**Automatic potentiometric titrator for the laboratory bench**

**Who needs it and why**
- Quality-control laboratories in water, food and chemical works, which titrate dozens of samples a day.
- It doses reagent into a stirred sample, follows the electrode potential and shows the result.

**Dosing**
- 20 mL from one fill, within 0.04 mL, in steps of 0.003 mL or finer.
- Delivers against 2 bar. A blocked tip must not burst anything.
- Refills in 70 s, switching over included.
- Handles strong acids, alkalis and solvents.
- The user changes reagent, with everything that holds it, without tools.

**Sample**
- 80 mL, stirred at up to 1,200 rpm.
- The sample holder carries 0.3 kg with probes. It lifts at least 70 mm, stays where it is left, swings at least 80 degrees aside, and returns to the same place.

**Measuring and control**
- 1,500 mV either way, and temperature.
- Keys work with gloves on. A stop key cuts all motors.

**Fits with**
- Electrodes of 12 mm with BNC plugs, a reference with a 4 mm plug, a 3 mm temperature probe with BNC.
- M6 tube fittings, nine-pin serial port, IEC C14 mains lead.

**Limits**
- 340 mm wide with the holder in its working place, 480 mm deep with leads plugged in, 550 mm high with the holder raised.
- One person carries it: 12 kg at most.
- 220 V, 50 Hz, 40 W. IEC 61010-1.
- 5 to 35 °C. Spills happen daily and must not reach the electrics.

**Making it**
- 1,500 a year, by a laboratory-instrument maker.
- The shop has no die casting and no hardened press dies. Assembly is by hand.

**Design reasoning**

**Dosing sets the height**

Dosing is the hard requirement, so I start there. A peristaltic pump would be simple, but its tube creeps and its flow pulses, which 0.04 mL in 20 mL doesn't allow. I take a piston in a ground glass cylinder, driven by a screw.

Bore and stroke trade against each other. A 30 mm bore gives 707 mm², and a stepper with 200 steps on a 1 mm lead then doses 3.5 µL a full step, over the limit, and I don't count on microsteps, which shift under load. A 16 mm bore needs a stroke of 100 mm. The drive sits under the deck, so deck and post would rise by 50 mm and use up the 550 mm. A bore of 22.57 mm gives 400 mm²: 50 mm of stroke for 20 mL, and 2 µL a step.

Two bar on 400 mm² is 80 N. I allow 100 N, which leaves 20 N for seal drag. An M8 x 1 screw in bronze is about 20% efficient, so it needs 100 x 0.001 / (2π x 0.2) = 0.08 N m. It also locks itself, so the piston needs no brake. A 42 mm stepper of 0.42 N m, held to 1.1 of its 1.2 A and microstepped, gives 0.42 x 1.1 / 1.2 x 0.71 = 0.27 N m. The preloaded nuts take an estimated 0.075 N m of that, and the rest stalls at about 250 N. At a blocked tip that is 250 / 400 = 0.63 MPa. The 5.7 mm glass wall then sees 1.6 MPa at its bore. Two 696 bearings in a cartridge take the thrust, which at stall is about half the static rating of one.

Backlash would falsify small doses. A second nut, pushed away from the first by a spring of about 60 N, removes it. Each fill also runs 0.4 mm below zero and comes back before the valve turns. Two optical switches mark the ends of travel, with hard stops 1 mm beyond the stroke.

One aluminium extrusion holds motor, bearings, guide rods, burette neck and valve. Its bores are cut in one set-up, and no joint can shift afterwards, as it could in a frame bolted together from plates.

**What the reagent touches**

From the inlet to the dosing tip, only glass, PTFE, FEP and alumina. The piston is a thin PTFE cap on a stainless core. Its two lips measure 22.65 mm, 0.08 mm over the bore. Cooling from 20 to 5 °C takes about 0.04 mm of that (22.65 x 0.000125 x 15), so a dry O-ring behind the lips keeps them on the glass.

Check valves would need no motor, but they would send the 0.4 mm of take-up after each fill, 0.16 mL, into the sample. I choose a rotary valve: a grooved PTFE rotor turns 90 degrees against a lapped alumina disc with three ports. A spring of 276 N on about 86 mm² gives 3.2 MPa, five times the stall pressure. Friction is 276 N x 0.15 x 3.7 mm = 0.15 N m. I allow 0.4 N m for the O-ring and for sticking after a night at rest, and a 37 mm gear motor gives 1 N m. Motor and valve are mounted from different faces, so a sliding piece between them takes up 0.8 mm of misalignment either way.

For a change of reagent, the user takes off the link tube, unscrews a large ring nut, lifts the burette 10 mm and slides it forwards. The piston's foot leaves a T-slot in the pushrod, and the piston stays in the glass. The valve then lifts off, once its other tubes and its two M4 screws are out. These have knurled heads of 16 mm, since a valve that needs a screwdriver could only be rinsed through.

**Stirring without a shaft in the cup**

An overhead propeller would share the cup's mouth with two electrodes, a temperature probe and the dosing tip, and would be one more thing to rinse between samples. A motor under a closed polypropylene top turns two magnets, which drag a 25 mm bar. The magnets run 1.5 mm under the top and 6.8 mm below the bar. The carrier and its plate are aluminium, which leaves the field alone.

The cup is borosilicate glass, because clear SAN doesn't stand ketones or aromatic solvents. Glass varies more in size than a moulding, and I allow it 0.5 mm either way in diameter and 0.7 mm in length. Of 0.3 mm in the ring and 0.8 mm over the stirrer, which would do for SAN, that could leave 0.05 and 0.1 mm. So the cup has 0.6 mm all round in its ring, 0.7 mm over its rim and 1.5 mm over the stirrer.

**A head that stays put**

A motor lift would add a drive for a movement that takes the hand a second. The arm slides on a 15.9 mm ground post, 85 mm from the cup. A short guide would jam, so the acetal bush is 111 mm long: 2 x 0.2 x 85 / 111 = 0.31, well under 1. A sprung brass pad of 32 N holds the height with about 2 x 32 x 0.2 = 13 N, against some 7 N of loaded head. A screw head runs in an L-shaped gate in the bush. It allows 80 mm of lift, then 90 degrees of swing, and lets the head down only over the stirrer. Swung aside, the cup hangs beyond the case and comes off downwards. The arm's beam is open below and a knock on the cup twists it, so it is glass-filled PBT.

**Spills and electrics**

The stirrer's column stands in a bay outside the case. Liquid over its rim runs down the slit to the bench, because the base plate is cut away there. The stirrer's leads dip in a drip loop before they rise through a grommet. Burette and valve stand in a well with a flat floor, open to the front, so a spill there is easily wiped out. The burette's neck comes up through a plinth and the three holes under the valve have kerbs, all 2.5 mm high. A glued film closes the display window. No reagent tube runs inside the case.

A 60 VA transformer stands at the front and the electrode board at the rear under a steel can, 85 mm apart. The board's isolated 5 V rail has its middle at the reference electrode, so 1,500 mV leaves 1 V to either end. At full rating the 12 V and 5 V converters take (12 V x 2.4 A + 5 V x 1 A) / 0.85 = 40 W, before the losses of rectifier and transformer. The stop key drops a relay that feeds all three motors. Base plate and rear panel each have an earth stud. The probe leads hang in a loop behind the case to allow for lift and swing.

**Making 1,500 a year**

That volume carries injection moulds. Body, deck and console are ABS V0, 2.8 mm thick with 0.6 degrees of draft. Column, column top and electrode head are polypropylene, because they get wet most. Base, rear panel and valve bracket are laser-cut galvanised steel, which needs no dies. Fluid and drive parts are turned and milled. Motors, glass, ceramic disc, bearings, display and transformer are bought.

Drive and stirrer are built aside and screwed to the base plate. Body, console and deck close over them, then valve, burette and post go on from above. For service inside, burette, valve and post come off first, and then the deck, which is held by four screws from below. Each instrument is calibrated by weighing water.

**Check against the brief**

The force sensor, the lower 12 V limit, the probe's sheath and the cover for the valve's holes named below aren't in the model that follows yet, and all four must be before it is released.

- 20 mL a fill: met, 400 mm² x 50 mm. Steps: met, 2 µL.
- Within 0.04 mL: to be tested. The bore's H6 tolerance alone is worth 0.02 mL, which calibration removes.
- 2 bar: met, 100 N needed and 150 N rated. Blocked tip: 6.3 bar by calculation; to be tested. Letting that pressure off: missed. The self-locking screw keeps it in, and acid can spray from a tube that is then loosened. A force sensor must be added, which draws the piston back at little over the 100 N needed, well short of a stall; which kind has to be worked out.
- Refill: met, 50.8 / 0.91 = 56 s with the take-up, plus two valve turns of 1.5 s.
- Reagents: met from inlet to dosing tip by the materials in contact, and in the cup by its glass. Temperature probe: missed, since strong hydrochloric acid attacks its 316 steel. It needs a sheath of PTFE or glass.
- Change without tools: to be tested. Burette and valve are both held by parts that turn by hand, but the front one of the valve's knurled heads stands only 1.5 mm from its pedestal (22 - 12.5 - 8), and whether fingers reach both has to be tried.
- Sample: met, the cup holds about 140 mL to its rim. Whether the bar follows at 1,200 rpm is to be tested.
- Head: 80 mm and 90 degrees, met. It returns over the stirrer to within the gate's play, 0.1 x 85 / 11.5 = 0.7 mm either way: met. Holding 0.3 kg: to be tested, since it rests on a friction value.
- 1,500 mV and temperature: provided for, to be tested.
- Stop key: met by the relay. Gloves: to be tested.
- Dozens of samples a day: not shown. The wear of the piston's lips, the valve's rotor and the stirrer motor's brushes has to be worked out.
- Interfaces: met, with 12.2 mm holes for the electrodes, three BNC and two 4 mm sockets, M6 ports, a nine-pin socket and a C14 inlet. The 3 mm probe needs the 5.3 mm collar drawn on it, since its hole is 5.4 mm.
- Size: met, 307 wide, about 425 deep with leads, 499 high raised.
- Mass: met by estimate. I specify 10 kg, and the pieces add up to about 8.9 kg.
- 40 W: missed at full rating, since the losses of rectifier and transformer come on top. The controller turns the stepper's current off while the valve turns, since the screw holds the piston by itself. The 12 V limit must also come down; how far, and whether that still leaves 0.9 A for a stalled valve motor and 0.8 A for the stirrer, has to be worked out from the measured losses.
- IEC 61010-1, 5 to 35 °C and spills: to be tested. Spills must be tried with the valve off as well, since its three holes are then open and a drop from above can fall past their kerbs onto the valve's drive. A cover that closes them whenever the valve is off must be added.

Some weak spots remain. There is no encoder or relief valve, and as yet no force sensor, so a stalled piston loses its count until it finds zero again. The keys take about 3 N, which is firm, because the film is 0.25 mm thick. Solvent left standing on the ABS deck will mark it. With daily spills that stays open: either the deck changes to a plastic that stands solvents, such as PBT, or the buyer must say whether wiping up at once is enough. The glass cup breaks if it is dropped.

design.py (build123d, millimetres) builds the pieces and their assembly, and ends with product, the parts list, where each made piece names the folder of its shop programs. Its other words: bodies: what moves as one, the first standing still; joins: how the copies of a body hold; joints: a tree, each at 0 in the pose drawn; after: joints that move first; holds_by: the pair that keeps a setting, or hand, or load; stops: copies that meet at the end of a range; couples: gears, screws, belts and cables; cables: drawn only; order: each copy with the way it comes from, and how far; show: about six seconds of the product at work; slack: loose by nature, but captive; yearly: how many are made in a year; spec: the ratings, loads, sizes and flows of such a product; turn: leaves its place by turning; drives: what moves each axis; tools: tool points with their payload. Part 1 of 4:

FILE: design.py
"""Automatic potentiometric titrator: piston burette, rotary valve, magnetic stirrer and a hand-lifted electrode head."""

import functools
import math

from build123d import *


def slope(degrees):
    return math.tan(math.radians(degrees))


def polar(radius, degrees, centre=(0, 0)):
    return centre[0] + radius * math.cos(math.radians(degrees)), centre[1] + radius * math.sin(math.radians(degrees))


def corners(across, along, centre=(0, 0)):
    return [(centre[0] + i * across / 2, centre[1] + j * along / 2) for i in (-1, 1) for j in (-1, 1)]


def centred(size):
    return -size[0] / 2, size[0] / 2, -size[1] / 2, size[1] / 2


# ---- Mouldings and fasteners in general
WALL, DRAFT = 2.8, 0.6
LEAN = slope(DRAFT)
EDGE = 1  # the round on the top edges of deck, fascia and arm
TONGUE, TONGUE_IN, SHADOW = 3, 1.6, 0.6  # the lip in each seam: its height and inset, and the gap that shows
CLEAR = {3: 3.4, 4: 4.5, 5: 5.5, 6: 6.6}
PITCH = {3: 0.5, 4: 0.7, 5: 0.8, 6: 1}
PILOT = {2.9: 2.3, 3.5: 2.8}  # for thread-forming screws
POINT = slope(31)  # length of a drill's point for each mm of its radius
INSERT_D, INSERT_L = 4, 4  # heat-set brass insert M3

# ---- Body and base
WIDTH, DEPTH, BOTTOM, CORNER = 282, 226, 6, 2
DATUM = 150  # the height at which the leaning walls have these sizes
FOOT_H, BASE_T = 8, 3.04
FLOOR = FOOT_H + BASE_T
LEDGE_TOP, LEDGE_W = FLOOR + WALL, 15
BASE_HALF, BASE_Y, BASE_TONGUE = 136.2, (4.8, 221.2), (124, -32)
TOWERS = [(x, y, top) for y, top in ((21, 146), (205, 156)) for x in (-120, 120)]  # carry the deck
TOWER_D, TOWER_WALL, TOWER_PAD = 21, 2.5, 14
BODY_SCREWS = [(-131, 55), (-131, 171), (131, 45), (131, 181), (-70, 10), (80, 10)]
CONSOLE_SCREWS = [(-85, -15), (85, -15)]
FEET = [(-108, -12), (108, -12), (-102, 192), (102, 204)]
HOOKS, HOOK_W, HOOK_Z = (-92, 92), 14, 123
PASSAGE_HALF, PASSAGE_Z = 45, 84  # cable way from body to console
PANEL_X, PANEL_Y, PANEL_TOP, PANEL_T = (-92, 85), 224, 96, 1.52

# ---- Deck
DECK, DECK_FRONT, DECK_RUN, SKIRT = 171, 158, 95, 16
HUMP, HUMP_FROM, HUMP_CREST, HUMP_DROP = 6, 30, 150, 2
RAMP_SWEEP, RAMP_W = 22, (4, 12)
RECESS, RECESS_Y, RECESS_HALF, RECESS_DRAFT = 165, (15, 205), (41, 28), 6
PLINTH_D, PLINTH_TOP = 62, 167.5
BURETTE, VALVE, COLUMN, POST, KNOB = (-65, 75), (-65, 136), (100, 111), (146, 182), (102, 182)
KERB_H, SHAFT_KERB, SCREW_KERB = 2.5, (9.4, 6.8), (7.3, CLEAR[4])  # keep spills out of the three holes under the valve: outside and bore

# ---- Console. The face's frame has x across, y up the slope and z out of the face.
CONSOLE_HALF, FACE_ANGLE, FACE_Y, FACE_Z, FACE_REAR = 139, 25, -100, 97, 141.3
FACE = Plane((0, FACE_Y, FACE_Z), (1, 0, 0), (0, -math.sin(math.radians(FACE_ANGLE)), math.cos(math.radians(FACE_ANGLE))))
LIP_WAVE, LIP_SEAM, LIP_H, TOE_Y, HOLLOW = 23.6, 15.3, 21.5, -39, 0.09
FASCIA_SCREWS_X, FASCIA_SCREW_IN = (-76, 0, 76), 11.5
STIRRUP_HALF, STIRRUP_SHELF, STIRRUP_ROOF = 4.5, INSERT_L, 6  # holds the insert of each screw
UPSTAND_HALF, UPSTAND_TOP, SILL_Z = 136, 145.2, 137.8  # the fascia's rear edge rises behind the deck's skirt, over a sill in the body, and sheds spills
WINDOW, WINDOW_Y, BEVEL = (114, 65), 43, (7, 1.8)
LENS, LENS_R, LENS_T = (124, 75), 3, 0.5  # clear film that seals the window
LCD, LCD_BEZEL, LCD_H, LCD_SPACER = (136, 86), (122, 74), 6.1, 15
LCD_Z, LCD_PLUG = -WALL - LENS_T - 0.2 - LCD_H, (52, -38, -32, 11)  # 20-way header with the ribbon's plug on it: width, from, to, height
LCD_HOLES = corners(130, 80, (0, WINDOW_Y))
BOARD_T, BOARD_R, BOARD_HOLE = 1.6, 2, 3.2
CONTROLLER_Z = LCD_Z - BOARD_T - LCD_SPACER
FILM, KEY_RISE, KEY_SLOPE = 0.254, 0.3, 0.4  # 0.010 inch copolyester, the thinnest that forms; with its switch of 1 N, a key takes about 3 N
KEY_SWITCH_H, KEY_FREE = 8.5, 0.15  # a key sinks this far before it meets its switch, whose travel is 0.25
KEY_BOARD_Z = KEY_RISE - FILM - KEY_FREE - KEY_SWITCH_H
LEFT_PAD = [(-124, 80, 4), (-72, 80, 4), (-72, 8, 4), (-102, 8, 12), (-124, 13, 4)]
RIGHT_PAD = [(68, 79, 4), (98, 79, 4), (98, 6, 4), (68, 6, 4)]
LEFT_KEYS = [(x, y, 12.5) for y in (72, 59, 46, 33) for x in (-114, -98, -82)] + [(x, 19.5, 15) for x in (-107.5, -88.5)]  # x, y, width
RIGHT_KEYS = [(85, WINDOW_Y + 13.3 * k, 17) for k in (2, 1, 0, -1, -2)]
KEY_H, KEY_R = 9.5, 2.4
KEY_MARGIN = 1.1  # the film lies free over a window this much larger than each key
LEFT_BOARD, LEFT_BOARD_HOLES = (-131, -70, 5, 87), corners(40, 73, (-106, 46))
RIGHT_BOARD, RIGHT_BOARD_HOLES = (71, 108, 3.1, 84), [(85, 7), (85, 79)]

# ---- Stirrer, about its own axis
COLUMN_R, COLUMN_WALL, COLUMN_SEAM, COLUMN_FLOOR = 55, 2.6, 154.7, 148.6
TRAY, TRAY_RIM, TRAY_T = 170.8, 172.3, 2.2
BAY_R = COLUMN_R + 0.5
BAY_FOOT_TOP = LEDGE_TOP + 3
BAY_FOOT_R = BAY_R + WALL + (DATUM - BAY_FOOT_TOP) * LEAN  # the bay's wall runs down past the base plate's edge, so that a spill round the column falls on the bench
LUG_R, LUG_ANGLES, LUG_W, LUG_T = 67, (108, 196, 284), 16, 3  # the column's lugs reach under that wall to the base plate's underside
GROMMET_AT, GROMMET, GROMMET_BARB = (COLUMN[0] - 74, COLUMN[1]), (12, 8, 15, 2), 0.4  # the stirrer's leads dip under the wall: hole, bore, flange and its thickness
TRAY_SCREWS = [polar(38, a) for a in (90, 210, 330)]
MOTOR_PLATE_D, MOTOR_PLATE_T, STIR_SCREWS = 88, 1.9, [(-12.5, 0), (12.5, 0)]
CARRIER_Z, CARRIER_H, CARRIER_D, CARRIER_HUB, CARRIER_SCREW_Z = 153.6, 13.5, 36, (14, 6.5), 3.3
MAGNET, MAGNETS = (10, 5), [(-11, 0), (11, 0)]

# ---- Post, about its own axis
POST_D, BRACKET_TOP, BRACKET_HALF, BRACKET_WALL, STUB_END, STUB_CHAMFER = 35.4, 188, 15, 2.4, 102, 4
LID_TOP, LOWER_TOP, UPPER_TOP, CAP_TOP, CAP_D = 190.4, 263.5, 392, 419, 23.6
KNOB_X = KNOB[0] - POST[0]
KNOB_D, KNOB_H, KNOB_CROWN = (30, 24), 16, 2.4
KNOB_STUD, STUD_HEAD, STUD_GROOVE = 32, 10, (8, 5.5, 8)  # M6; its hexagon, and the groove in that: diameter, from, to
CORE_D, CORE_SEAT, LIFT, SWING = 15.875, 9.5, 80, 90  # 5/8 inch ground bar
POST_FOOT_Z, POST_FOOT_W = DECK + BRACKET_WALL, 24.4
CORE_Z = BRACKET_TOP - CORE_SEAT
COLLAR_D, COLLAR_H = 30.7, 6  # centres the lower cover, and stops the descent
WEB_Z, WEB_TOP = 305, 307.5
BUSH_Z, BUSH_HEAD_Z, BUSH_D, BUSH_TUBE_D, BUSH_BORE = BRACKET_TOP + COLLAR_H, 270, 33.8, 26, 16  # a guide longer than the arm's reach, so that it can't cock
BUSH_SCREWS = [polar(12.2, a) for a in (0, 120, 240)]
CORE_TOP, SEAT_FLAT = WEB_TOP + LIFT, (7.2, 8)  # flat for the foot's set screw, which clocks the core
STOP_Z, STOP_SEAT, STOP_THREAD, STOP_HEAD, GATE_W = 290, (9, 6.5), 9.2, 8.5, 8.7  # the stop screw's head runs in an L-shaped gate of the bush
PAD_Z, PAD_HOLE, PAD_D, PAD_SPRING = 280, (8, 4.5), 7.9, (7.5, 1, 8, 11.5)  # friction pad: its hole and how far that passes the axis; a spring of 32 N
CAP_HOLE, CAP_COLLAR, CAP_RING, CAP_FINGER, CAP_BEAD = 21, 7, 1.5, (8, 1.1, 9.5), 0.35  # two snap fingers: width, thickness and depth

# ---- Arm. Its frame stands on the post's axis, with x toward the cup.
REACH = math.dist(POST, COLUMN)  # at the swing's stop the cup is centred on the stirrer
ARM_ANGLE = math.degrees(math.atan2(COLUMN[1] - POST[1], COLUMN[0] - POST[0]))
ARM = Pos(*POST) * Rot(0, 0, ARM_ANGLE)
ARM_TOP, ARM_WAIST, ARM_HALF, ARM_WALL, ARM_BLEND = 315.5, 294, 14, 3, 15
SLEEVE_D, SLEEVE_END, UPPER_D = 39.3, 263, 32.5
ELBOW, HOLSTER_D, HOLSTER_END = (41, -17), 18, 255
BARREL_D, BARREL_Z, BARREL_BORE = 53.6, (282, 312), 48.6
NOTCH_ANGLE, NOTCH_R, NOTCH_DEEP, NOTCH_Z = 90, 4.3, 1.2, 293
HEAD_SCREW_ANGLE, HEAD_SCREW_Z = 287, 303

# ---- Head, about the cup's axis
HEAD_TURN = 28
HEAD = Pos(*COLUMN) * Rot(0, 0, HEAD_TURN)
HEAD_WALL, FLANGE_D, FLANGE_Z, SOCKET_TOP, GUIDE_END = 2.2, 68, 279, 329, 296
INDICATOR, REFERENCE, TIP, PROBE = (-11.5, -5), (13.5, 1), (9.5, 15), (-17.5, 7.5)
SOCKETS = [((-6.5, -18), 9, 5.4), ((8, -15), 11, 7.4), (REFERENCE, 16, 12.2), (TIP, 8.2, 4.6), ((-4.5, 15), 15.6, 12.2), (PROBE, 9, 5.4)]  # place, outside, bore
SOCKET_WEB = 2  # joins each socket to the next
RING_D, RING_Z, RING_BORE, RING_LIP = 71, 255.5, 65.2, 2.6
FLUTES, FLUTE = 120, (1.5, 0.1)  # the ring's fine grip: width and depth
CUP_D, CUP_Z, CUP_WALL, CUP_RIM = (43.5, 54), 172.3, 1.6, (60.4, 1.6)  # glass, with room all round for its wide tolerances
CUP_TOP = RING_Z + RING_LIP + CUP_RIM[1]
SPIGOT_R, SPIGOT_LAND, RIM_PLAY = (28.2, 30.4), 3, 0.7  # the head's spigot ends just over the cup's rim, and its land centres the ring
SPIGOT_Z = CUP_TOP + RIM_PLAY
BAYONET_ANGLES, BAYONET_TURN, BAYONET_HALF = (0, 180), 50, 11  # two lugs on the spigot and two ledges in the ring
BAYONET_H, BAYONET_RAMP, BAYONET_POST, LEDGE_R, LEDGE_T = 3.4, (7, 1.8), 2.5, 30.8, 2.4
DETENT_ANGLE, DETENT_R, DETENT = -24.5, 4, 0.3  # a rib that each ledge rides over and drops behind
SAMPLE_TOP, BAR = 230, (7, 25)

# ---- Drive frame, about the burette's axis
FRAME_HALF, FRAME_WALL, FRAME_Y, FRAME_TOE = 46, 6, (-27, 93), (30, 7)
FRAME_TOP = RECESS - WALL
MOTOR_SHELF, BEARING_SHELF, TOP_SHELF = (52, 57), (77, 86.2), (FRAME_TOP - 8, FRAME_TOP)
FRAME_SCREWS = corners(68, 100, (0, 33))
STEPPER_SCREWS, MOTOR_PILOT = corners(31, 31), 22.1  # NEMA 17
VALVE_BUSH = (6, 10, 6)
RODS, ROD_D = [(-28, 0), (28, 0)], 10
TOP_BORE, ACCESS_D, MOTOR_GAP = 33, 8, (20, 34)
VALVE_Y = VALVE[1] - BURETTE[1]
ROD_SCREW_Z, CARTRIDGE_SCREW_Z = TOP_SHELF[0] + 3.2, BEARING_SHELF[1] - 3.6

# ---- Piston drive
STROKE, OVERRUN, SCREW_D, LEAD = 50, 1, 8, 1
TAKE_UP = 0.4  # each fill goes this far below zero, and comes back before the valve turns to dose
COUPLING_Z, COUPLING, COUPLING_SCREWS = 57.5, (16, 18), (3.5, 14.5)
CARTRIDGE_Z, CARTRIDGE_D, BEARING, BEARING_GAP = 80.5, 22, (6, 15, 5), 1.5
CARTRIDGE_H = 2 * BEARING[2] + BEARING_GAP
SCREW_Z, SCREW_END, SCREW_FLAT, SCREW_TOP = 68.5, (5, 7), (2, 6), 173
SCREW_COLLAR, SCREW_RELIEF, NUT_MOUTH = 1.5, (6.6, 2), (8.4, 2)  # the thread runs out into a groove, below the nut's lowest turn
GUIDE_BUSH = (ROD_D, 16, 16)
CARRIAGE, CARRIAGE_TOP = (78, 34, 8), TOP_SHELF[0] - STROKE - OVERRUN
CARRIAGE_Z = CARRIAGE_TOP - CARRIAGE[2]
NUT_BARREL, NUT_FLANGE, NUT_PILOT, NUT_SLOT = 12, (32, 3), (15.3, 2), 9
NUT_SCREWS = [polar(13, a) for a in (30, 150, 270)]
PUSHROD_Z = CARRIAGE_TOP + NUT_FLANGE[1]
SPRING_Z, SPRING = PUSHROD_Z + NUT_PILOT[1], (13, 1.5, 9, 13.5)  # outside, wire, fitted and free length: 61 N, more than the seals drag
PRELOAD_Z = SPRING_Z + SPRING[2]
PUSHROD_D, PUSHROD_TOP, PUSHROD_HEAD = 14, 189.5, 13  # its slotted head passes the wiper without touching
# The piston's stem hooks into a T-slot in the pushrod. With the nut off, the burette lifts 10 and slides out to the front, its piston in the glass.
T_SLOT, T_NECK, T_LIP, T_PLAY = (9, 2.5), 5, 2.5, (0.5, 0.1)  # width and height under the lips; width between them; their thickness; play across and along, which the take-up covers
STEM_Z = PUSHROD_TOP - T_LIP - T_SLOT[1]
FLAG_T, FLAG_SCREWS, FLAG_THREAD, VANE_H = 1.21, (5, 12), 5, 3
FORK_SLOT, FORK_HOLES = 6.7, (-9.75, 9.75)  # slotted optical switch: height of its slot, and its screws
LIMIT_X, LIMITS_Z = FRAME_HALF - FRAME_WALL / 2, (CARRIAGE_Z - TAKE_UP, CARRIAGE_Z + VANE_H + STROKE + OVERRUN / 2)  # the upper switch trips midway between the stroke's end and the stop

# ---- Burette
NECK_D, NECK_SEAT, NECK_TOP, NECK_THREAD = 54, 1.5, 180, (52, 1.5)
NECK_BOSS, NECK_ROOMS = (33, 4), ((TOP_BORE, 4), (24, 15))  # the boss centres the burette; the rooms take the pushrod's flange and cup: diameter and height
NECK_Z, NECK_REGISTER = FRAME_TOP - NECK_SEAT, NECK_D + 0.06
NECK_SCREWS, NECK_SCREW_SEAT = [polar(20.3, a) for a in (0, 90, 180, 270)], (6, 14)  # counterbore, and the height of its floor
UNION_Z, UNION_TOP, UNION_D, UNION_BORE, UNION_FLANGE = 170, 188.5, 56, 41.8, (61, 2.5)
GUARD_D, GUARD_BORE, GUARD_Z, GUARD_THREAD, GUARD_GRIP = 40.5, 37, (183, 262), (38, 1), 7
GUARD_WINDOW = (32, 190.5, 251, 4)  # width, from, to, corner radius
GLASS_D, BORE, GLASS_Z = 34, 22.57, (187, 258)  # 20 mL in a stroke
PISTON_Z, PISTON_D, PISTON_H, PISTON_BORE, CROWN_T = PUSHROD_TOP + 0.5, 22.1, 16, 20.4, 1.8  # a thin PTFE cap on a steel core
LIP_D, LIPS, GUIDE_D, GUIDE = 22.65, [(11, 12.2), (13, 14.2)], 22.5, (0.8, 5)  # two lips seal at the wet end; the land at the dry end only guides
STEM_GROOVE = (17.1, 2.6)  # O-ring 17 x 2, squeezed 17%: it stays dry under both lips, and holds them to the glass as they cool and wear
BARB, BARB_Z, STEM_VENT = 0.3, (2, 4), ((7, 0), 2)  # the cap snaps over the core's barb, and the glass keeps it there; the air under it leaves by a hole
CATCH_CUP, ROD_WAY, WIPER_GROOVE = (29, 1.7), 14.3, (16.6, 179.5, 181.5)  # in the neck: a cup for seepage, and a greased O-ring 14 x 1.5 on the pushrod, squeezed 13%
BASE_BORE, VENT = 24, (2.381, 1)  # the piston goes in and out through the burette's base
CAP_GROOVE = (23.7, 29.1, 1.6)  # O-ring 25 x 2 on the end of the glass, squeezed 20%: inside, outside and depth
CAP_R, CEILING_D = GUARD_D / 2 + 0.25, 22  # the cap's ceiling is a cone that leads air to the port at its top
CONE_Z, NIPPLE_D, BURETTE_TOP = (269.5, 280), 10.5, 283

# ---- Valve
VALVE_FOOT_TOP, PEDESTAL_D, VALVE_SKIRT = 177, 25, 6
VALVE_EARS, EAR_R = [(0, -22), (0, 24)], 7  # unequal, so that the valve goes on one way only
EAR_SEAT = (8.5, 2.5)  # takes the neck of each knurled screw
VALVE_HEAD_D, VALVE_HEAD_Z, VALVE_TOP, PORT_Z, PORT_ANGLES = 37, (217, 234), 242, 228, (0, 90, 180)  # outlet, inlet, burette
VALVE_FACE, VALVE_PILOT = VALVE_HEAD_Z[0] + VALVE_SKIRT, (8, 1.5)
CHAMBER_D, STATOR_T, ROTOR_T, SEAL_D, SHAFT_HEAD = 13, 5, 6, 11, (12.8, 6)
SHAFT_GROOVE = (10.5, 2, 4)  # O-ring 10 x 1.5 in the shaft's head, squeezed 17%, keeps bearing, spring and drive dry
THRUST, VALVE_SPRING = (6, 12, 4.5), (12.6, 2.5, 24, 29)  # a ball bearing, and a spring of 276 N: 3.2 MPa on both sealing faces
ROTOR_Z = VALVE_FACE - STATOR_T - ROTOR_T
SHAFT_HEAD_Z = ROTOR_Z - SHAFT_HEAD[1]
CHAMBER_Z = SHAFT_HEAD_Z - THRUST[2] - VALVE_SPRING[2]
WAY_D, WAY_R, STATOR_PIN = 1.5, 3.2, polar(3.6, 225)
WAYS, WAY_RISE, PORT_ENDS, PIN_HOLES = [(0, 0), (WAY_R, 0), (0, WAY_R)], PORT_Z - VALVE_FACE + 0.9, (WAY_R + 0.2, WAY_R + 0.2, 0.2), ((1.95, 3.2), (2.05, 3.2))  # the pin is tight in the head and free in the stator
PORT_DEEP, PORT_THREAD, PORT_SPOT = 8.5, 6.5, (10, 1)  # flat-bottomed M6 ports for flangeless tube nuts; on the valve each has a spot face
PORT_R = VALVE_HEAD_D / 2 - PORT_SPOT[1]
TIE_SCREWS, TIE_SEAT, TIE_ROOM = [polar(9.5, a) for a in (45, 135, 270)], (6, 4), 5.6  # clamp the head between cap and pedestal, and clock it
GEAR_FACE, BRACKET_T, GEAR_SCREWS = 124, 2.28, [polar(15.5, a, (0, -7)) for a in (30, 150, 210, 330)]
VALVE_BRACKET_Z = (GEAR_FACE - 10, GEAR_FACE - 20)
FORK_R, FORK_ANGLES = 23, (45, 135)
GEAR_SHAFT = 21
CAM_Z, CAM_TOP, CAM_D, CAM_HUB, CAM_SCREW_Z, CAM_HEAD = GEAR_FACE + 8, TOP_SHELF[0] - 1, 32, 14, GEAR_FACE + 14, (26, 11)
BLADE, BLADE_OFF, BLADE_IN, BLADE_LEAD = 3, 0.8, 3, 0.8  # the shaft's blades: thickness, offset that lets them in one way only, depth in the rotor, and the lower one's chamfer
BLADE_SLOT = BLADE + 0.1
# An Oldham coupling joins motor and valve: the slider floats along x in the cam's pocket, and the blade along y in the slider
SLIDER, SLIDER_R, SLIDER_LEAD, FLOAT, END_PLAY = (16, 14, 7), 2, 0.6, 0.8, 1.5
SLIDER_Z, SLIDER_POCKET = CAM_TOP - SLIDER[2], (SLIDER[0] + 2 * FLOAT, SLIDER[1] + 0.08)
VALVE_SHAFT_Z = (SLIDER_Z + END_PLAY, ROTOR_Z + BLADE_IN - 0.3)

# ---- Electrics
STANDOFF = 8
TRANSFORMER, TRANSFORMER_SCREWS = (21, 48), corners(62, 24)
POWER_BOARD, DRIVER_BOARD, INPUT_BOARD, CONTROLLER_BOARD = (82, 58), (104, 62), (70, 38), (LCD[0] + 2, LCD[1] + 2)
BOARD_X = BURETTE[0] + FRAME_HALF + STANDOFF
POWER_AT = Plane((BOARD_X, 122, 47), (0, 1, 0), (1, 0, 0))
DRIVER_AT = Plane((BOARD_X, 114, 119), (0, 1, 0), (1, 0, 0))
INPUT_AT = Plane((29, 187, FLOOR + STANDOFF), (1, 0, 0), (0, 0, 1))
CONTROLLER_AT = Plane(FACE.from_local_coords((0, WINDOW_Y, CONTROLLER_Z)), (-1, 0, 0), -FACE.z_dir)
POWER_HOLES, DRIVER_HOLES, INPUT_HOLES = (corners(w - 8, h - 8) for w, h in (POWER_BOARD, DRIVER_BOARD, INPUT_BOARD))
SHIELD, SHIELD_T, SHIELD_SCREWS = (80, 45, 28), 0.61, [(-46, 0), (46, 0)]
STAND, STAND_SCREWS, STAND_THREADS = (32, 16), [(-9, 0), (9, 0)], (8.5, 11.5)
PANEL_FLANGE = 15
PANEL_SCREWS = [(x, PANEL_Y - 10.5) for x in (-70, 0, 65)]
EARTH, VENTS, SOUND_SLOTS = (-40, 196), [(BURETTE[0] + 8 * k, 120) for k in range(-2, 3)], [(8 * k, -16) for k in range(-7, 8)]
PANEL_EARTH, INLET, SERIAL, PANEL_VENTS = (-32, 24), (-56, 55), (-8, 77), [(-18 + 6 * k, 46) for k in range(8)]  # x and z on the rear panel
INLET_CUT, INLET_SCREWS, SERIAL_SCREWS = (27.5, 47.5), (-20, 20), (-12.5, 12.5)  # IEC 60320 C14; nine-pin D-sub
MAINS_CLIPS, CLIP_D, CLIP_T, CLIP_SCREW = [(-91, 175), (-91, 39)], 4.4, 1, (-8, 0)
BNCS, JACKS = [(66, 77), (44, 77), (22, 77)], [(66, 54), (44, 54)]  # electrode 1 and 2, temperature; reference, ground
SOCKETS_ON = {  # where each keyed socket stands on its board
    "power": {"ac": (-33, 4), "driver": (14, 23), "logic": (-8, 23)},
    "driver": {"power": (25, -24), "control": (-40, 2), "stepper": (-28, -24), "valve": (45, -8), "stirrer": (45, 9), "low": (-33, 25), "high": (-19, 25), "dose": (18, 25), "fill": (32, 25)},
    "input": {"electrode 1": (20, 14), "electrode 2": (8, 14), "temperature": (-4, 14), "reference": (29, 0), "bus": (-30, 0)},
    "controller": {"logic": (40, 30), "control": (14, 28), "bus": (-12, 30), "serial": (-32, 30), "display": (0, -33), "left": (58, 0), "right": (-58, 0)},
    "left": {"keys": (-126, 46)},
    "right": {"keys": (101, WINDOW_Y)},
}


# ======== Features that many pieces share


def outline(points, plane=Plane.XY):
    """A sketch through these corners; a third number rounds its corner."""
    with BuildSketch(plane) as sketch:
        Polygon(*[p[:2] for p in points], align=None)
        for p in points:
            if len(p) > 2:
                fillet(sketch.vertices().sort_by_distance((p[0], p[1], 0))[0], p[2])
    return sketch.sketch


def oblong(x0, x1, y0, y1, z=0, r=0):
    return outline([(*p, r) if r else p for p in ((x0, y0), (x1, y0), (x1, y1), (x0, y1))], Plane.XY.offset(z))


def turned(profile, mode=Mode.ADD):
    """Revolves corners (radius, z) about the z axis."""
    revolve(outline(profile, Plane.XZ), Axis.Z, mode=mode)


def peg(at, d, z0, z1, draft=0, mode=Mode.ADD):
    """An upright round, d across at z0, that narrows toward z1 by its draft."""
    ends = sorted([(z0, d / 2), (z1, d / 2 - abs(z1 - z0) * slope(draft))])
    with Locations((at[0], at[1], (z0 + z1) / 2)):
        if draft:
            Cone(ends[0][1], ends[1][1], abs(z1 - z0), mode=mode)
        else:
            Cylinder(d / 2, abs(z1 - z0), mode=mode)


def slab(x0, x1, y0, y1, z0, z1, draft=0, r=0, mode=Mode.ADD):
    """An upright block with these sides at z0, that narrows toward z1 by its draft."""
    less = abs(z1 - z0) * slope(draft)
    if draft:
        loft([oblong(x0, x1, y0, y1, z0, r), oblong(x0 + less, x1 - less, y0 + less, y1 - less, z1, r and r - less)], ruled=True, mode=mode)
    else:
        extrude(oblong(x0, x1, y0, y1, min(z0, z1), r), abs(z1 - z0), dir=(0, 0, 1), mode=mode)


def hexagon(flats, z0, z1, mode=Mode.ADD):
    extrude(outline([polar(flats / math.sqrt(3), 60 * k) for k in range(6)], Plane.XY.offset(z0)), z1 - z0, dir=(0, 0, 1), mode=mode)


def holes(places, d, z0, z1, draft=0):
    for at in places:
        peg(at, d, z0, z1, draft, Mode.SUBTRACT)


def drilled(at, way, d, depth):
    """A hole from a point along a direction, ending in the drill's point."""
    bit = Solid.revolve(Face(Wire.make_polygon([(0, 0, 0), (d / 2, 0, 0), (d / 2, 0, depth), (0, 0, depth + d / 2 * POINT)])), 360, Axis.Z)
    add(Plane(at, z_dir=way).location * bit, mode=Mode.SUBTRACT)


def tapped(at, way, d, depth):
    """A blind thread, with its core hole three pitches deeper."""
    drilled(at, way, d - PITCH[d], depth + 3 * PITCH[d])
    add(Solid.make_cylinder(d / 2, depth, Plane(at, z_dir=way)), mode=Mode.SUBTRACT)


def across(at, way, d, depth):
    add(Solid.make_cylinder(d / 2, depth, Plane(at, z_dir=way)), mode=Mode.SUBTRACT)


def inward(radius, degrees, z):
    """The point on a round face at that angle, and the way from there to the axis."""
    return (*polar(radius, degrees), z), (*polar(-1, degrees), 0)


def ring(outside, bore, height, edge=0):
    a, b = bore / 2, outside / 2
    if not edge:
        return [(a, 0), (b, 0), (b, height), (a, height)]
    return [(a, edge), (a + edge, 0), (b - edge, 0), (b, edge), (b, height - edge), (b - edge, height), (a + edge, height), (a, height - edge)]


def bent(path, t, plane):
    """The section of a sheet whose middle follows the path, bent square at an inner radius of one thickness."""
    points = [Vector(p) for p in path]
    ways = [(b - a).normalized() for a, b in zip(points, points[1:])]
    aside = lambda way: Vector(-way.Y, way.X) * (t / 2)
    with BuildSketch(plane) as section:
        with BuildLine():
            for side in (1, -1):
                here = points[0] + aside(ways[0]) * side
                for corner, before, after in zip(points[1:], ways, ways[1:]):
                    flat = Line(here, corner - before * (1.5 * t) + aside(before) * side)
                    here = TangentArc(flat @ 1, corner + after * (1.5 * t) + aside(after) * side, tangent=before) @ 1
                Line(here, points[-1] + aside(ways[-1]) * side)
            for k in (0, -1):
                Line(points[k] - aside(ways[k]), points[k] + aside(ways[k]))
        make_face()
    return section.sketch


# ======== Body and deck


def deck_low(y):
    return DECK - (DECK - DECK_FRONT) * max(1 - y / DECK_RUN, 0) ** 2


def deck_high(y):
    u = min(max((y - HUMP_FROM) / (HUMP_CREST - HUMP_FROM), 0), 1)
    return deck_low(y) + HUMP * u * u * (3 - 2 * u) - HUMP_DROP * (max(y - HUMP_CREST, 0) / (DEPTH - HUMP_CREST)) ** 2


def under_seam(rise=0):
    """All that lies below the seam between body and deck."""
    start, top = -10, DECK - SKIRT + rise
    with BuildPart() as room:
        with BuildSketch(Plane.YZ):
            with BuildLine():
                curve = Bezier((start, deck_low(start) - SKIRT + rise), ((start + DECK_RUN) / 2, top), (DECK_RUN, top))
                Polyline(curve @ 1, (DEPTH + 90, top), (DEPTH + 90, -90), (start, -90), curve @ 0)
            make_face()
        extrude(amount=WIDTH, both=True)
    return room.part


def under_deck(drop=0):
    """All that lies below the deck's top: the raised left side, the swept ramp and the low right side."""
    ys = list(range(-6, DEPTH + 13, 12))
    crease = lambda y: -RAMP_SWEEP * (max(y - HUMP_FROM, 0) / (DEPTH - HUMP_FROM)) ** 2
    ramp = lambda y: RAMP_W[0] + (RAMP_W[1] - RAMP_W[0]) * y / DEPTH
    sections = []
    for x, z in ((lambda y: -WIDTH, deck_high), (crease, deck_high), (lambda y: crease(y) + ramp(y), deck_low), (lambda y: WIDTH, deck_low)):
        top = [Vector(x(y), y, z(y) - drop) for y in ys]
        sides = Wire.make_polygon([top[-1], (top[-1].X, ys[-1], 100 - drop), (top[0].X, ys[0], 100 - drop), top[0]], close=False)
        sections.append(Wire([Edge.make_spline(top, parameters=ys), *sides.edges()]))
    return Solid.make_loft(sections, ruled=True)


def case(inset, z0, z1, draft):
    """The plan of body and deck, less the stirrer's bay, set in by inset; a positive draft narrows it upward."""
    inset += (z0 - DATUM) * slope(draft)
    with BuildPart() as block:
        slab(inset - WIDTH / 2, WIDTH / 2 - inset, inset, DEPTH - inset, z0, z1, draft, CORNER if inset < WALL / 2 or draft < 0 and inset < WALL else 0)
        peg(COLUMN, 2 * (BAY_R + inset), z0, z1, -draft, Mode.SUBTRACT)
    return block.part


def bay_mouth(z0, z1, draft):
    """Blunts the two edges where the bay meets the side wall."""
    half = lambda z: math.sqrt((BAY_R + (z - DATUM) * slope(draft)) ** 2 - (WIDTH / 2 - (z - DATUM) * slope(draft) - COLUMN[0]) ** 2) + 1.1
    with BuildPart() as cutter:
        extrude(outline([(COLUMN[1] + side * half(z), z) for side, z in ((-1, z0), (1, z0), (1, z1), (-1, z1))], Plane.YZ.offset(WIDTH / 2)), 8, both=True)
    return cutter.part


def bay_foot():
    """The bay and the foot of its wall, which the openings in the body's floor leave standing."""
    with BuildPart() as foot:
        peg(COLUMN, 2 * BAY_FOOT_R, BAY_FOOT_TOP, 0, DRAFT)
    return foot.part


def floor_openings():
    """The opening in the body's floor, the seat of the base plate, and the notches for the column's lugs and the rear panel."""
    x, (y0, y1), (px, py), top = WIDTH / 2 - LEDGE_W, (LEDGE_W, DEPTH - LEDGE_W), TOWERS[1][:2], BAY_FOOT_TOP
    def plan(less, z):
        a, b = px - TOWER_PAD - less, py + TOWER_PAD + less
        right = [(a, y0 + less), (a, b), (x - less, b), (x - less, DEPTH - b), (a, DEPTH - b), (a, y1 - less)]
        return outline(right + [(-u, v) for u, v in right[::-1]], Plane.XY.offset(z))
    with BuildPart() as cutter:
        loft([plan(0, 0), plan(top * slope(2), top)], ruled=True)
        slab(-BASE_HALF - 0.4, BASE_HALF + 0.4, BASE_Y[0] - 0.4, BASE_Y[1] + 0.4, 0, FLOOR, DRAFT)
        slab(-BASE_TONGUE[0] - 0.6, BASE_TONGUE[0] + 0.6, -5, 10, 0, FLOOR, DRAFT)
        add(bay_foot(), mode=Mode.SUBTRACT)
        for angle in LUG_ANGLES:
            extrude(Pos(*COLUMN) * Rot(0, 0, angle) * oblong(BAY_R - 2, LUG_R, -LUG_W / 2 - 0.5, LUG_W / 2 + 0.5), FOOT_H + 0.3, dir=(0, 0, 1))
        slab(PANEL_X[0] - 1.6, PANEL_X[1] + 1.6, y1 - 6, DEPTH + 6, 0, PANEL_TOP + 0.4, DRAFT)
    return cutter.part


def front_notches(front):
    """The cable way between body and console, and in the body the seats of the console's hooks and the fascia's sill."""
    with BuildPart() as cutter:
        slab(-PASSAGE_HALF - 2, PASSAGE_HALF + 2, front - 8, front + 11, DECK, PASSAGE_Z, 1.5)
        if front >= 0:
            slab(-UPSTAND_HALF - 1, UPSTAND_HALF + 1, -8, 9, DECK, SILL_Z, 1)
            for x in HOOKS:
                slab(x - HOOK_W / 2 - 1.2, x + HOOK_W / 2 + 1.2, -8, 9, DECK, HOOK_Z, 1)
    return cutter.part


def foot_boss(at):
    peg(at, 7.4, FLOOR + 1, FLOOR + 12, 1)
    holes([at], PILOT[3.5], FLOOR, FLOOR + 10.5, DRAFT)


def make_body():
    with BuildPart() as body:
        add(case(0, BOTTOM, DECK, -DRAFT))
        add(case(WALL, LEDGE_TOP, DECK + 1, -DRAFT), mode=Mode.SUBTRACT)
        add(bay_mouth(0, DECK, -DRAFT), mode=Mode.SUBTRACT)
        add(under_seam(TONGUE), mode=Mode.INTERSECT)
        add(case(-9, DATUM - 20, DECK, 0) - under_seam() - case(TONGUE_IN, DATUM - 30, DECK + 1, 0), mode=Mode.SUBTRACT)
        add(floor_openings(), mode=Mode.SUBTRACT)
        add(front_notches(0), mode=Mode.SUBTRACT)
        for *at, top in TOWERS:
            peg(at, TOWER_D, FLOOR, top, 0.9)
            holes([at], TOWER_D - 2 * TOWER_WALL, FLOOR, top - TOWER_WALL, 0.9)
            holes([at], 4, top - TOWER_WALL, top)
        for at in BODY_SCREWS:
            foot_boss(at)
    return body.part


def recess(grow):
    """The well in which burette and valve stand; grown by the wall, its underside."""
    def plan(more, z):
        x, (y0, y1), (front, rear) = BURETTE[0], RECESS_Y, RECESS_HALF
        return outline([(x - front - more, y0), (x + front + more, y0), (x + rear + more, y1 + more, rear - 2 + more), (x - rear - more, y1 + more, rear - 2 + more)], Plane.XY.offset(z))
    with BuildPart() as well:
        loft([plan(grow, RECESS - grow), plan(grow + 20 * slope(RECESS_DRAFT), RECESS - grow + 20)], ruled=True)
    return well.part


def valve_holes():
    return [(VALVE[0] + x, VALVE[1] + y) for x, y in VALVE_EARS]


def kerbs(centre=(0, 0)):
    return [(centre, SHAFT_KERB), *[((centre[0] + x, centre[1] + y), SCREW_KERB) for x, y in VALVE_EARS]]


def make_deck():
    with BuildPart() as deck:
        add(case(0, DATUM - 15, DECK + 15, DRAFT))
        add(under_deck(), mode=Mode.INTERSECT)
        on_wall = lambda p: max(abs(p.X) - WIDTH / 2, abs(p.Y - DEPTH / 2) - DEPTH / 2) > -CORNER / 2
        fillet(deck.edges().filter_by(lambda e: e.bounding_box().min.Z > DATUM and on_wall(e @ 0.5)), EDGE)
        add(recess(0), mode=Mode.SUBTRACT)
        peg(BURETTE, PLINTH_D, RECESS - 1, PLINTH_TOP, 3)
        add((case(WALL, DATUM - 16, DECK + 15, DRAFT) & under_deck(WALL)) - recess(WALL), mode=Mode.SUBTRACT)
        add(bay_mouth(DATUM - 16, DECK + 15, DRAFT), mode=Mode.SUBTRACT)
        add(under_seam(SHADOW), mode=Mode.SUBTRACT)
        add(under_seam(TONGUE + 0.2) & case(TONGUE_IN - 0.2, DATUM - 20, DECK, 0), mode=Mode.SUBTRACT)
        for x, y, top in TOWERS:
            under = (deck_high if x < 0 else deck_low)(y) - WALL
            peg((x, y), 7.4, under + 1.5, top, DRAFT)
            holes([(x, y)], PILOT[3.5], top, under - 0.5, DRAFT)
        for y in (45, 100, 195):  # ribs under the low side
            slab(8, 36 if y > 50 else 112, y - 0.8, y + 0.8, deck_low(y) - 1.5, deck_low(y) - WALL - 7, DRAFT)
        holes([BURETTE], NECK_D + 0.8, PLINTH_TOP, FRAME_TOP, 1)
        for at, (outside, bore) in kerbs(VALVE):
            peg(at, outside, RECESS, RECESS + KERB_H, 1)
            holes([at], bore, RECESS + KERB_H, FRAME_TOP, -DRAFT)
        holes([KNOB], CLEAR[6], DECK - WALL - 1, DECK + 1)
    return deck.part


# ======== Console


def lip_y(x):
    return FACE_Y - LIP_WAVE * math.cos(math.pi / 2 * min(abs(x) / CONSOLE_HALF, 1) ** 1.4) ** 2


def face_z(y):
    return FACE_Z + (y - FACE_Y) * slope(FACE_ANGLE)


def fascia_screws():
    """Each screw under the lip: x, y, and the height at which boss and stirrup meet."""
    return [(x, lip_y(x) + FASCIA_SCREW_IN, face_z(lip_y(x) + FASCIA_SCREW_IN) - LIP_H) for x in FASCIA_SCREWS_X]


def lip_stations():
    return [12 * k for k in range(-12, 13)]


def under_face(drop=0):
    """All that lies below the console's face, which is flat but rolls off toward the deck."""
    front, roll = -150, -22
    with BuildPart() as room:
        with BuildSketch(Plane.YZ):
            with BuildLine():
                flat = Line((front, face_z(front) - drop), (roll, face_z(roll) - drop))
                arc = TangentArc(flat @ 1, (0, FACE_REAR - drop), tangent=flat % 1)
                Polyline(arc @ 1, (40, FACE_REAR - drop), (40, -90), (front, -90), flat @ 0)
            make_face()
        extrude(amount=WIDTH, both=True)
    return room.part


def console_sides(inset, draft):
    """The room between the console's side walls; a positive draft narrows it upward."""
    half = lambda z: CONSOLE_HALF - inset - (z - FACE_Z) * slope(draft)
    with BuildPart() as room:
        extrude(outline([(-half(0), 0), (half(0), 0), (half(DECK), DECK), (-half(DECK), DECK)], Plane.XZ), 160, both=True)
    return room.part


def console_plan(inset, draft=0, rear=20):
    """An upright block behind the waved lip."""
    with BuildPart() as block:
        with BuildSketch(Plane.XY.offset(40)):
            with BuildLine():
                wave = Spline(*[(x, lip_y(x) + inset) for x in lip_stations()])
                Polyline(wave @ 1, ((wave @ 1).X, rear), ((wave @ 0).X, rear), wave @ 0)
            make_face()
        extrude(amount=DECK - 50)
        add(console_sides(inset, draft), mode=Mode.INTERSECT)
    return block.part


def console_hull(inset, floor, rear):
    """The console shell's outside, set in by inset: at each station the lip, and the hollow sweep from it to the toe."""
    sections = []
    for x in lip_stations():
        toe, lip = Vector(TOE_Y, BOTTOM), Vector(lip_y(x) + 0.1, face_z(lip_y(x)) - LIP_H)
        chord = lip - toe
        out = Vector(chord.Y, -chord.X).normalized()
        radius = chord.length * (HOLLOW / 2 + 1 / (8 * HOLLOW))
        centre = (toe + lip) / 2 + out * (HOLLOW * chord.length - radius)
        radius += inset
        low = (centre.X + math.sqrt(radius**2 - (floor - centre.Y) ** 2), floor)
        high = (lip.X + inset, centre.Y + math.sqrt(radius**2 - (lip.X + inset - centre.X) ** 2))
        middle = centre + out * radius
        rest = [high, (high[0] - (DATUM - high[1]) * LEAN * 1.2, DATUM), (rear + (DATUM - floor) * LEAN, DATUM), (rear, floor), low]
        sweep = Edge.make_three_point_arc((x, *low), (x, middle.X, middle.Y), (x, *high))
        sections.append(Wire([sweep, *Wire.make_polygon([(x, *p) for p in rest], close=False).edges()]))
    return Solid.make_loft(sections) & console_sides(inset, -DRAFT)


CONSOLE_BACK = -2  # the foot of the console's rear wall
FLOOR_WINDOW = (-61, 61, -28, -7)  # over the slots in the base plate


def behind_console():
    """The room behind the console's side walls, whose ends follow the body's leaning front."""
    end = lambda z: (DATUM - z) * LEAN - 0.25
    with BuildPart() as room:
        extrude(outline([(end(0), 0), (30, 0), (30, DECK), (end(DECK), DECK)], Plane.YZ), WIDTH, both=True)
    return room.part


def make_console_shell():
    with BuildPart() as shell:
        add(console_hull(0, BOTTOM, 8))
        add(console_hull(WALL, LEDGE_TOP, CONSOLE_BACK - WALL), mode=Mode.SUBTRACT)
        add(behind_console(), mode=Mode.SUBTRACT)
        slab(-BASE_HALF, BASE_HALF, CONSOLE_BACK, 20, 0, DATUM, DRAFT, mode=Mode.SUBTRACT)
        slab(-BASE_HALF + 1, BASE_HALF - 1, TOE_Y + 1.6, 20, 0, FLOOR, DRAFT, mode=Mode.SUBTRACT)  # seat of the base plate's tongue
        add(under_face(LIP_SEAM - TONGUE), mode=Mode.INTERSECT)
        add(console_plan(-4, rear=30) - under_face(LIP_SEAM) - console_plan(TONGUE_IN, rear=31), mode=Mode.SUBTRACT)
        add(front_notches(-5), mode=Mode.SUBTRACT)
        slab(*FLOOR_WINDOW, FLOOR, LEDGE_TOP, r=3, mode=Mode.SUBTRACT)
        holes(FEET[:2], 6, FLOOR, LEDGE_TOP)  # room for the tips of the feet's screws
        for x in HOOKS:
            slab(x - HOOK_W / 2, x + HOOK_W / 2, -2, 5.8, HOOK_Z + 2.6, HOOK_Z)
            slab(x - HOOK_W / 2, x + HOOK_W / 2, 3.3, 5.8, HOOK_Z, HOOK_Z - 8, 1)
        for at in CONSOLE_SCREWS:
            foot_boss(at)
        for *at, top in fascia_screws():
            boss = Solid.make_cone(6.3, 5.7, 30, Plane((*at, top - 30)))
            add(boss & console_hull(WALL / 2, FLOOR, 0))
            holes([at], 7.6, top - 30, top - 2.4, 1)
            holes([at], 3.3, top - 2.4, top)
    return shell.part


def window_plan(grow, z):
    return oblong(-WINDOW[0] / 2 - grow, WINDOW[0] / 2 + grow, WINDOW_Y - WINDOW[1] / 2 - grow, WINDOW_Y + WINDOW[1] / 2 + grow, z)


def key_plan(x, y, wide, grow, z):
    return oblong(x - wide / 2 - grow, x + wide / 2 + grow, y - KEY_H / 2 - grow, y + KEY_H / 2 + grow, z, KEY_R + grow)


def stirrup_side(x, y, top):
    """A stirrup seen from the side: its front edge stands square to the face, and clears the shell's tongue."""
    toe = lip_y(abs(x) + STIRRUP_HALF) + 6
    return [(toe - 30 * slope(FACE_ANGLE + 1), top + 30), (toe, top), (y + STIRRUP_HALF, top), (y + STIRRUP_HALF, top + 30)]


def stirrup(x, y, top):
    with BuildPart() as hanger:
        extrude(outline(stirrup_side(x, y, top), Plane.YZ.offset(x)), 8, both=True)
        add(FACE.location * Solid.make_loft([oblong(x - half, x + half, -60, 60, z).wire() for half, z in ((STIRRUP_HALF + 0.3, -1), (STIRRUP_HALF, -28))]), mode=Mode.INTERSECT)
        add(console_plan(WALL - 1, 1), mode=Mode.INTERSECT)
        pocket = outline([(x - 2.68, y - 12), (x + 2.68, y - 12), (x + 2.92, y + 8), (x - 2.92, y + 8)], Plane.XY.offset(top + STIRRUP_SHELF))
        add(extrude(pocket, 30, dir=(0, 0, 1), mode=Mode.PRIVATE) & under_face(STIRRUP_ROOF), mode=Mode.SUBTRACT)
    return hanger.part


def fascia_blank():
    """The fascia's shell with its stirrups and upstand, as it stands in the product."""
    thick = WALL / math.cos(math.radians(FACE_ANGLE))
    with BuildPart() as blank:
        add(console_plan(0, 1, rear=-0.4))
        add(under_face(), mode=Mode.INTERSECT)
        fillet(blank.edges().filter_by(lambda e: e.bounding_box().min.Z > FACE_Z - LIP_WAVE and e.bounding_box().size.Y > 1), EDGE)
        add(under_face(LIP_SEAM - SHADOW), mode=Mode.SUBTRACT)
        add(under_face(thick) & console_plan(WALL, 1), mode=Mode.SUBTRACT)
        add(under_face(LIP_SEAM - TONGUE) & console_plan(TONGUE_IN - 0.25), mode=Mode.SUBTRACT)
        heel = FACE_REAR - thick + 0.1
        flange = outline([(-0.4, heel), (WALL, heel + (WALL + 0.4) * slope(FACE_ANGLE)), (WALL, DATUM), (-0.4, DATUM)], Plane.YZ)
        add(extrude(flange, UPSTAND_HALF, both=True, mode=Mode.PRIVATE) & under_face())
        slab(-UPSTAND_HALF, UPSTAND_HALF, TONGUE_IN, WALL, FACE_REAR, UPSTAND_TOP)  # the deck holds it down
        for screw in fascia_screws():
            add(stirrup(*screw))
    return blank.part


def moulded_fascia():
    with BuildPart() as fascia:
        add(FACE.location.inverse() * fascia_blank())
        loft([window_plan(BEVEL[0], 0), window_plan(0, -BEVEL[1])], ruled=True, mode=Mode.SUBTRACT)
        extrude(window_plan(0, 0), WALL, dir=(0, 0, -1), mode=Mode.SUBTRACT)
        for pad in (LEFT_PAD, RIGHT_PAD):
            extrude(offset(outline(pad), 0.2, mode=Mode.PRIVATE), FILM, dir=(0, 0, -1), mode=Mode.SUBTRACT)
        for key in LEFT_KEYS + RIGHT_KEYS:
            extrude(key_plan(*key, KEY_MARGIN, 0), WALL, dir=(0, 0, -1), mode=Mode.SUBTRACT)
        for places, end, skin in ((LCD_HOLES, LCD_Z, 1.3), (LEFT_BOARD_HOLES + RIGHT_BOARD_HOLES, KEY_BOARD_Z, FILM + 1)):
            for at in places:
                peg(at, 6, -WALL + 0.5, end, 1)
            holes(places, PILOT[2.9], end, -skin, DRAFT)
    return fascia.part


def fascia_insert_holes():
    return [(tuple(FACE.to_local_coords(at)), tuple(FACE.to_local_coords(FACE.origin + (0, 0, 1))), INSERT_D, STIRRUP_SHELF + 0.5) for at in fascia_screws()]


def make_fascia():
    with BuildPart() as fascia:
        add(moulded_fascia())
        for hole in fascia_insert_holes():
            across(*hole)
    return fascia.part


def make_display_lens():
    with BuildPart() as lens:
        slab(*centred(LENS), 0, LENS_T, r=LENS_R)
    return lens.part


def key_pillows(keys, drop):
    for key in keys:
        yield [key_plan(*key, 0, -drop), key_plan(*key, -KEY_SLOPE, KEY_RISE - drop)]


def keypad(pad, keys):
    with BuildPart() as film:
        extrude(outline(pad), FILM, dir=(0, 0, -1))
        for drop, mode in ((0, Mode.ADD), (FILM, Mode.SUBTRACT)):
            for sections in key_pillows(keys, drop):
                loft(sections, ruled=True, mode=mode)
    return film.part


def make_left_keypad():
    return keypad(LEFT_PAD, LEFT_KEYS)


def make_right_keypad():
    return keypad(RIGHT_PAD, RIGHT_KEYS)


# ======== Stirrer column


def column_lugs(centre=(0, 0)):
    return [polar(LUG_R, a, centre) for a in LUG_ANGLES]

def make_column():
    r, w, seam, floor, lug_z = COLUMN_R, COLUMN_WALL, COLUMN_SEAM, COLUMN_FLOOR, FOOT_H - LUG_T
    foot = r + (seam - BOTTOM) * LEAN
    with BuildPart() as column:
        for angle in LUG_ANGLES:
            extrude(Rot(0, 0, angle) * outline([(r - w, -LUG_W / 2), (LUG_R + 6, -LUG_W / 2, 5), (LUG_R + 6, LUG_W / 2, 5), (r - w, LUG_W / 2)], Plane.XY.offset(lug_z)), LUG_T)
        holes([(0, 0)], 2 * (foot - w) + 0.6, lug_z, FOOT_H)
        holes(column_lugs(), CLEAR[3], lug_z, FOOT_H)
        turned([(foot - w, BOTTOM), (foot, BOTTOM), (r, seam), (r - 2.56, seam), (r - 2.56, seam + TONGUE), (r - 3.8, seam + TONGUE), (r - 3.9, floor), (20, floor), (20, floor - w), (r - w, floor - w)])
        holes(TRAY_SCREWS, 3.3, floor - w, floor)
    return column.part


def make_column_top():
    r, under, edge = COLUMN_R, TRAY - TRAY_T, COLUMN_SEAM + 0.8
    with BuildPart() as top:
        turned([(0, under), (r - 2.4, under, 1), (r - 2.2, edge), (r, edge), (r - 0.2, TRAY_RIM, 0.8), (r - 1.9, TRAY_RIM, 0.5), (r - 3.2, TRAY), (0, TRAY)])
        for at in TRAY_SCREWS:
            peg(at, 6, under + 1, COLUMN_FLOOR + MOTOR_PLATE_T, DRAFT)
        holes(TRAY_SCREWS, PILOT[2.9] + 0.1, COLUMN_FLOOR, under - 0.5, DRAFT)
    return top.part


# ======== Post


def bracket_plan(inset, z):
    """The bracket's foot, from the knob to the post."""
    half = BRACKET_HALF - inset
    return outline([(KNOB_X - half, -half, half - 0.5), (0, -half), (0, half), (KNOB_X - half, half, half - 0.5)], Plane.XY.offset(z))


def bracket_hull(inset):
    """The bracket's foot, and the stub that hangs against the body's side; set in by the wall, the room inside."""
    top, side = BRACKET_TOP + bool(inset), WIDTH / 2 - POST[0] + 0.1 + inset
    r = lambda z: POST_D / 2 - inset - (BRACKET_TOP - z) * LEAN
    end, knee = STUB_END + inset, STUB_END + STUB_CHAMFER + inset / 2
    with BuildPart() as hull:
        turned([(0, end), (r(knee) - knee + end - 1, end), (r(knee), knee), (r(top), top), (0, top)])
        extrude(outline([(side, DECK + inset), (-30, DECK + inset), (-30, 90), (side + (DECK - 90) * LEAN, 90)], Plane.XZ), 30, both=True, mode=Mode.SUBTRACT)
        loft([bracket_plan(inset + (BRACKET_TOP - z) * LEAN, z) for z in (DECK + inset, top)], ruled=True)
    return hull.part


def make_post_bracket():
    with BuildPart() as bracket:
        add(bracket_hull(0))
        add(bracket_hull(BRACKET_WALL), mode=Mode.SUBTRACT)
        holes([(KNOB_X, 0)], CLEAR[6], DECK, POST_FOOT_Z)
    return bracket.part


def make_lower_cover():
    r, w, z0, z1 = POST_D / 2, 2.2, BRACKET_TOP, LOWER_TOP
    tip = r - (z1 - z0) * LEAN
    with BuildPart() as cover:
        turned([(0, z0), (r, z0), (tip, z1, 0.5), (0, z1)])
        extrude(bracket_plan(0, z0), LID_TOP - z0)
        holes([(0, 0)], POST_D - 2 * w, z0, z1 - w, DRAFT)
        holes([(0, 0)], BUSH_TUBE_D + 1, z1 - w, z1)
        holes([(KNOB_X, 0)], CLEAR[6], z0, LID_TOP)
    return cover.part


def make_knob_stud():
    """Bought, and moulded into the knob."""
    neck, z0, z1 = STUD_GROOVE
    with BuildPart() as stud:
        turned([(0, -KNOB_STUD), (2.4, -KNOB_STUD), (3, 0.6 - KNOB_STUD), (3, 0), (neck / 2, 0), (neck / 2, z1), (0, z1)])
        hexagon(STUD_HEAD, 0, z0)
        hexagon(STUD_HEAD, z1, KNOB_H - KNOB_CROWN)
    return stud.part


def moulded_knob():
    """The knob with its stud's room filled."""
    base, crown, h, under = KNOB_D[0] / 2, KNOB_D[1] / 2, KNOB_H, KNOB_H - KNOB_CROWN
    with BuildPart() as knob:
        turned([(0, 0), (7.6, 0), (7.9, under), (crown - 2.1, under), (base - 3.2, 0), (base, 0), (base, 1.2), (base - 1.3, 3), (crown, h, 2), (0, h + 0.3)])
    return knob.part


def make_knob():
    with BuildPart() as knob:
        add(moulded_knob())
        add(make_knob_stud(), mode=Mode.SUBTRACT)
    return knob.part


def make_upper_cover():
    r, w, z0, top = UPPER_D / 2, 2, WEB_TOP, UPPER_TOP
    inside = r - w + 0.05
    with BuildPart() as cover:
        collar = [(CAP_HOLE / 2 + CAP_COLLAR * LEAN, top), (CAP_HOLE / 2, top - CAP_COLLAR), (CAP_HOLE / 2 + 1.2, top - CAP_COLLAR), (CAP_HOLE / 2 + 1.3, top - w)]  # the cap's fingers snap under it
        turned([(inside, z0), (r - (ARM_TOP - z0) * LEAN, z0), (r, ARM_TOP), (r - (top - ARM_TOP) * LEAN, top, 0.7), *collar, (inside - (top - w - z0) * LEAN, top - w)])
    return cover.part


def make_post_cap():
    r, z0, top, neck, bead = CAP_D / 2, UPPER_TOP, CAP_TOP, CAP_HOLE / 2 - 0.05, CAP_HOLE / 2 + CAP_BEAD
    (wide, thick, deep), catch = CAP_FINGER, z0 - CAP_COLLAR
    with BuildPart() as cap:
        with BuildSketch(Plane.XZ):
            with BuildLine():
                spigot = [(neck - thick, z0 - deep), (neck - 0.15, z0 - deep), (bead, catch - 0.8), (bead, catch - 0.4), (neck, catch + 0.05), (neck, z0)]
                Polyline((r - 2.9, top - 4.4), *spigot, (r, z0), (r - 0.3, top - 2.6), (r - 3, top - 1.8))
                TangentArc((0, top), (r - 3, top - 1.8), tangent=(1, 0))
                Line((0, top), (0, top - 2.6))
                TangentArc((0, top - 2.6), (r - 2.9, top - 4.4), tangent=(1, 0))
            make_face()
            fillet(vertices().sort_by_distance((r, top - 2.6, 0))[0], 1.2)
        revolve(axis=Axis.Z)
        for side in (-1, 1):
            slab(-r, r, *sorted((side * wide / 2, side * r)), z0 - deep, z0 - CAP_RING, mode=Mode.SUBTRACT)
    return cap.part


# ======== Arm and head


def beam_plan(inset, z):
    """The arm between sleeve and barrel, bowed round the holster."""
    spine = Edge.make_three_point_arc((0, 0), ELBOW, (REACH, 0))
    centre, half = spine.arc_center, ARM_HALF - inset
    sides = [[centre + (spine @ t - centre) * (1 + way * half / spine.radius) + Vector(0, 0, z) for t in (0, 0.5, 1)] for way in (1, -1)]
    return Face(Wire([*(Edge.make_three_point_arc(*side) for side in sides), *(Edge.make_line(sides[0][k], sides[1][k]) for k in (0, 2))]))


def arm_beam():
    low = BARREL_Z[0] + 2
    with BuildPart() as beam:
        loft([beam_plan(abs(z - ARM_WAIST) * slope(1), z) for z in (low, ARM_WAIST, ARM_TOP)], ruled=True)
        loft([beam_plan(ARM_WALL + (z - ARM_WAIST) * slope(1), z) for z in (low, ARM_TOP - ARM_WALL)], ruled=True, mode=Mode.SUBTRACT)
        extrude(outline([(-30, 270), (-30, ARM_WAIST), (REACH - 32, ARM_WAIST, 22), (REACH - 22, low + 1), (REACH + 30, low + 1), (REACH + 30, 270)], Plane.XZ), 60, both=True, mode=Mode.SUBTRACT)
    return beam.part


def barrel_notch():
    with BuildPart() as notch:
        turned([(0, NOTCH_Z - NOTCH_R), (NOTCH_R, NOTCH_Z - NOTCH_R, NOTCH_R - 0.1), (NOTCH_R + 0.3, ARM_TOP), (0, ARM_TOP)])
    return Pos(*polar(BARREL_D / 2 + NOTCH_R - NOTCH_DEEP, NOTCH_ANGLE, (REACH, 0))) * notch.part


def moulded_arm():
    barrel = (REACH, 0)
    with BuildPart() as arm:
        add(arm_beam())
        peg((0, 0), SLEEVE_D, ARM_WAIST, ARM_TOP, DRAFT)
        fillet(arm.edges().filter_by(lambda e: e.geom_type == GeomType.BSPLINE and e.center().X < SLEEVE_D / 2 and e.length > ARM_TOP - ARM_WAIST - 1), ARM_BLEND)
        fillet(arm.edges().group_by(Axis.Z)[-1].filter_by(lambda e: e.bounding_box().min.X < REACH / 2), EDGE)
        for at, d, ends in (((0, 0), SLEEVE_D, (SLEEVE_END,)), (barrel, BARREL_D, BARREL_Z)):
            for end in ends:
                peg(at, d, ARM_WAIST, end, DRAFT)
            add(Solid.make_cone(d / 2, d / 2 + 0.25, ARM_TOP - ARM_WAIST - 1, Plane((*at, ARM_WAIST))) & Solid.extrude(beam_plan(1.5, ARM_WAIST), (0, 0, 30)))  # draft inside the beam
        peg(ELBOW, HOLSTER_D, ARM_TOP - 1, HOLSTER_END, 0.9)
        holes([ELBOW], HOLSTER_D - 3.8, ARM_TOP, HOLSTER_END + 2, 0.9)
        holes([(0, 0)], BUSH_D + 0.1, WEB_Z, SLEEVE_END, -DRAFT)
        holes([(0, 0)], UPPER_D + 0.1, ARM_TOP, WEB_TOP, DRAFT)
        holes([(0, 0)], CORE_D + 0.6, WEB_Z, WEB_TOP)
        for at in BUSH_SCREWS:
            with Locations((*at, WEB_TOP)):
                CounterSinkHole(CLEAR[3] / 2, 3.4, WEB_TOP - WEB_Z, 90)
        holes([barrel], BARREL_BORE, ARM_TOP, BARREL_Z[0], -DRAFT)
        add(barrel_notch(), mode=Mode.SUBTRACT)
    return arm.part


ARM_HOLE = (*polar(BARREL_D / 2, HEAD_SCREW_ANGLE, (REACH, 0)), HEAD_SCREW_Z), (*polar(-1, HEAD_SCREW_ANGLE), 0), 3.2, 4
HEAD_RIB_ANGLE = HEAD_SCREW_ANGLE + ARM_ANGLE - HEAD_TURN
HEAD_HOLE = *inward(BARREL_BORE / 2 + 0.5, HEAD_RIB_ANGLE, HEAD_SCREW_Z), PILOT[2.9], 8
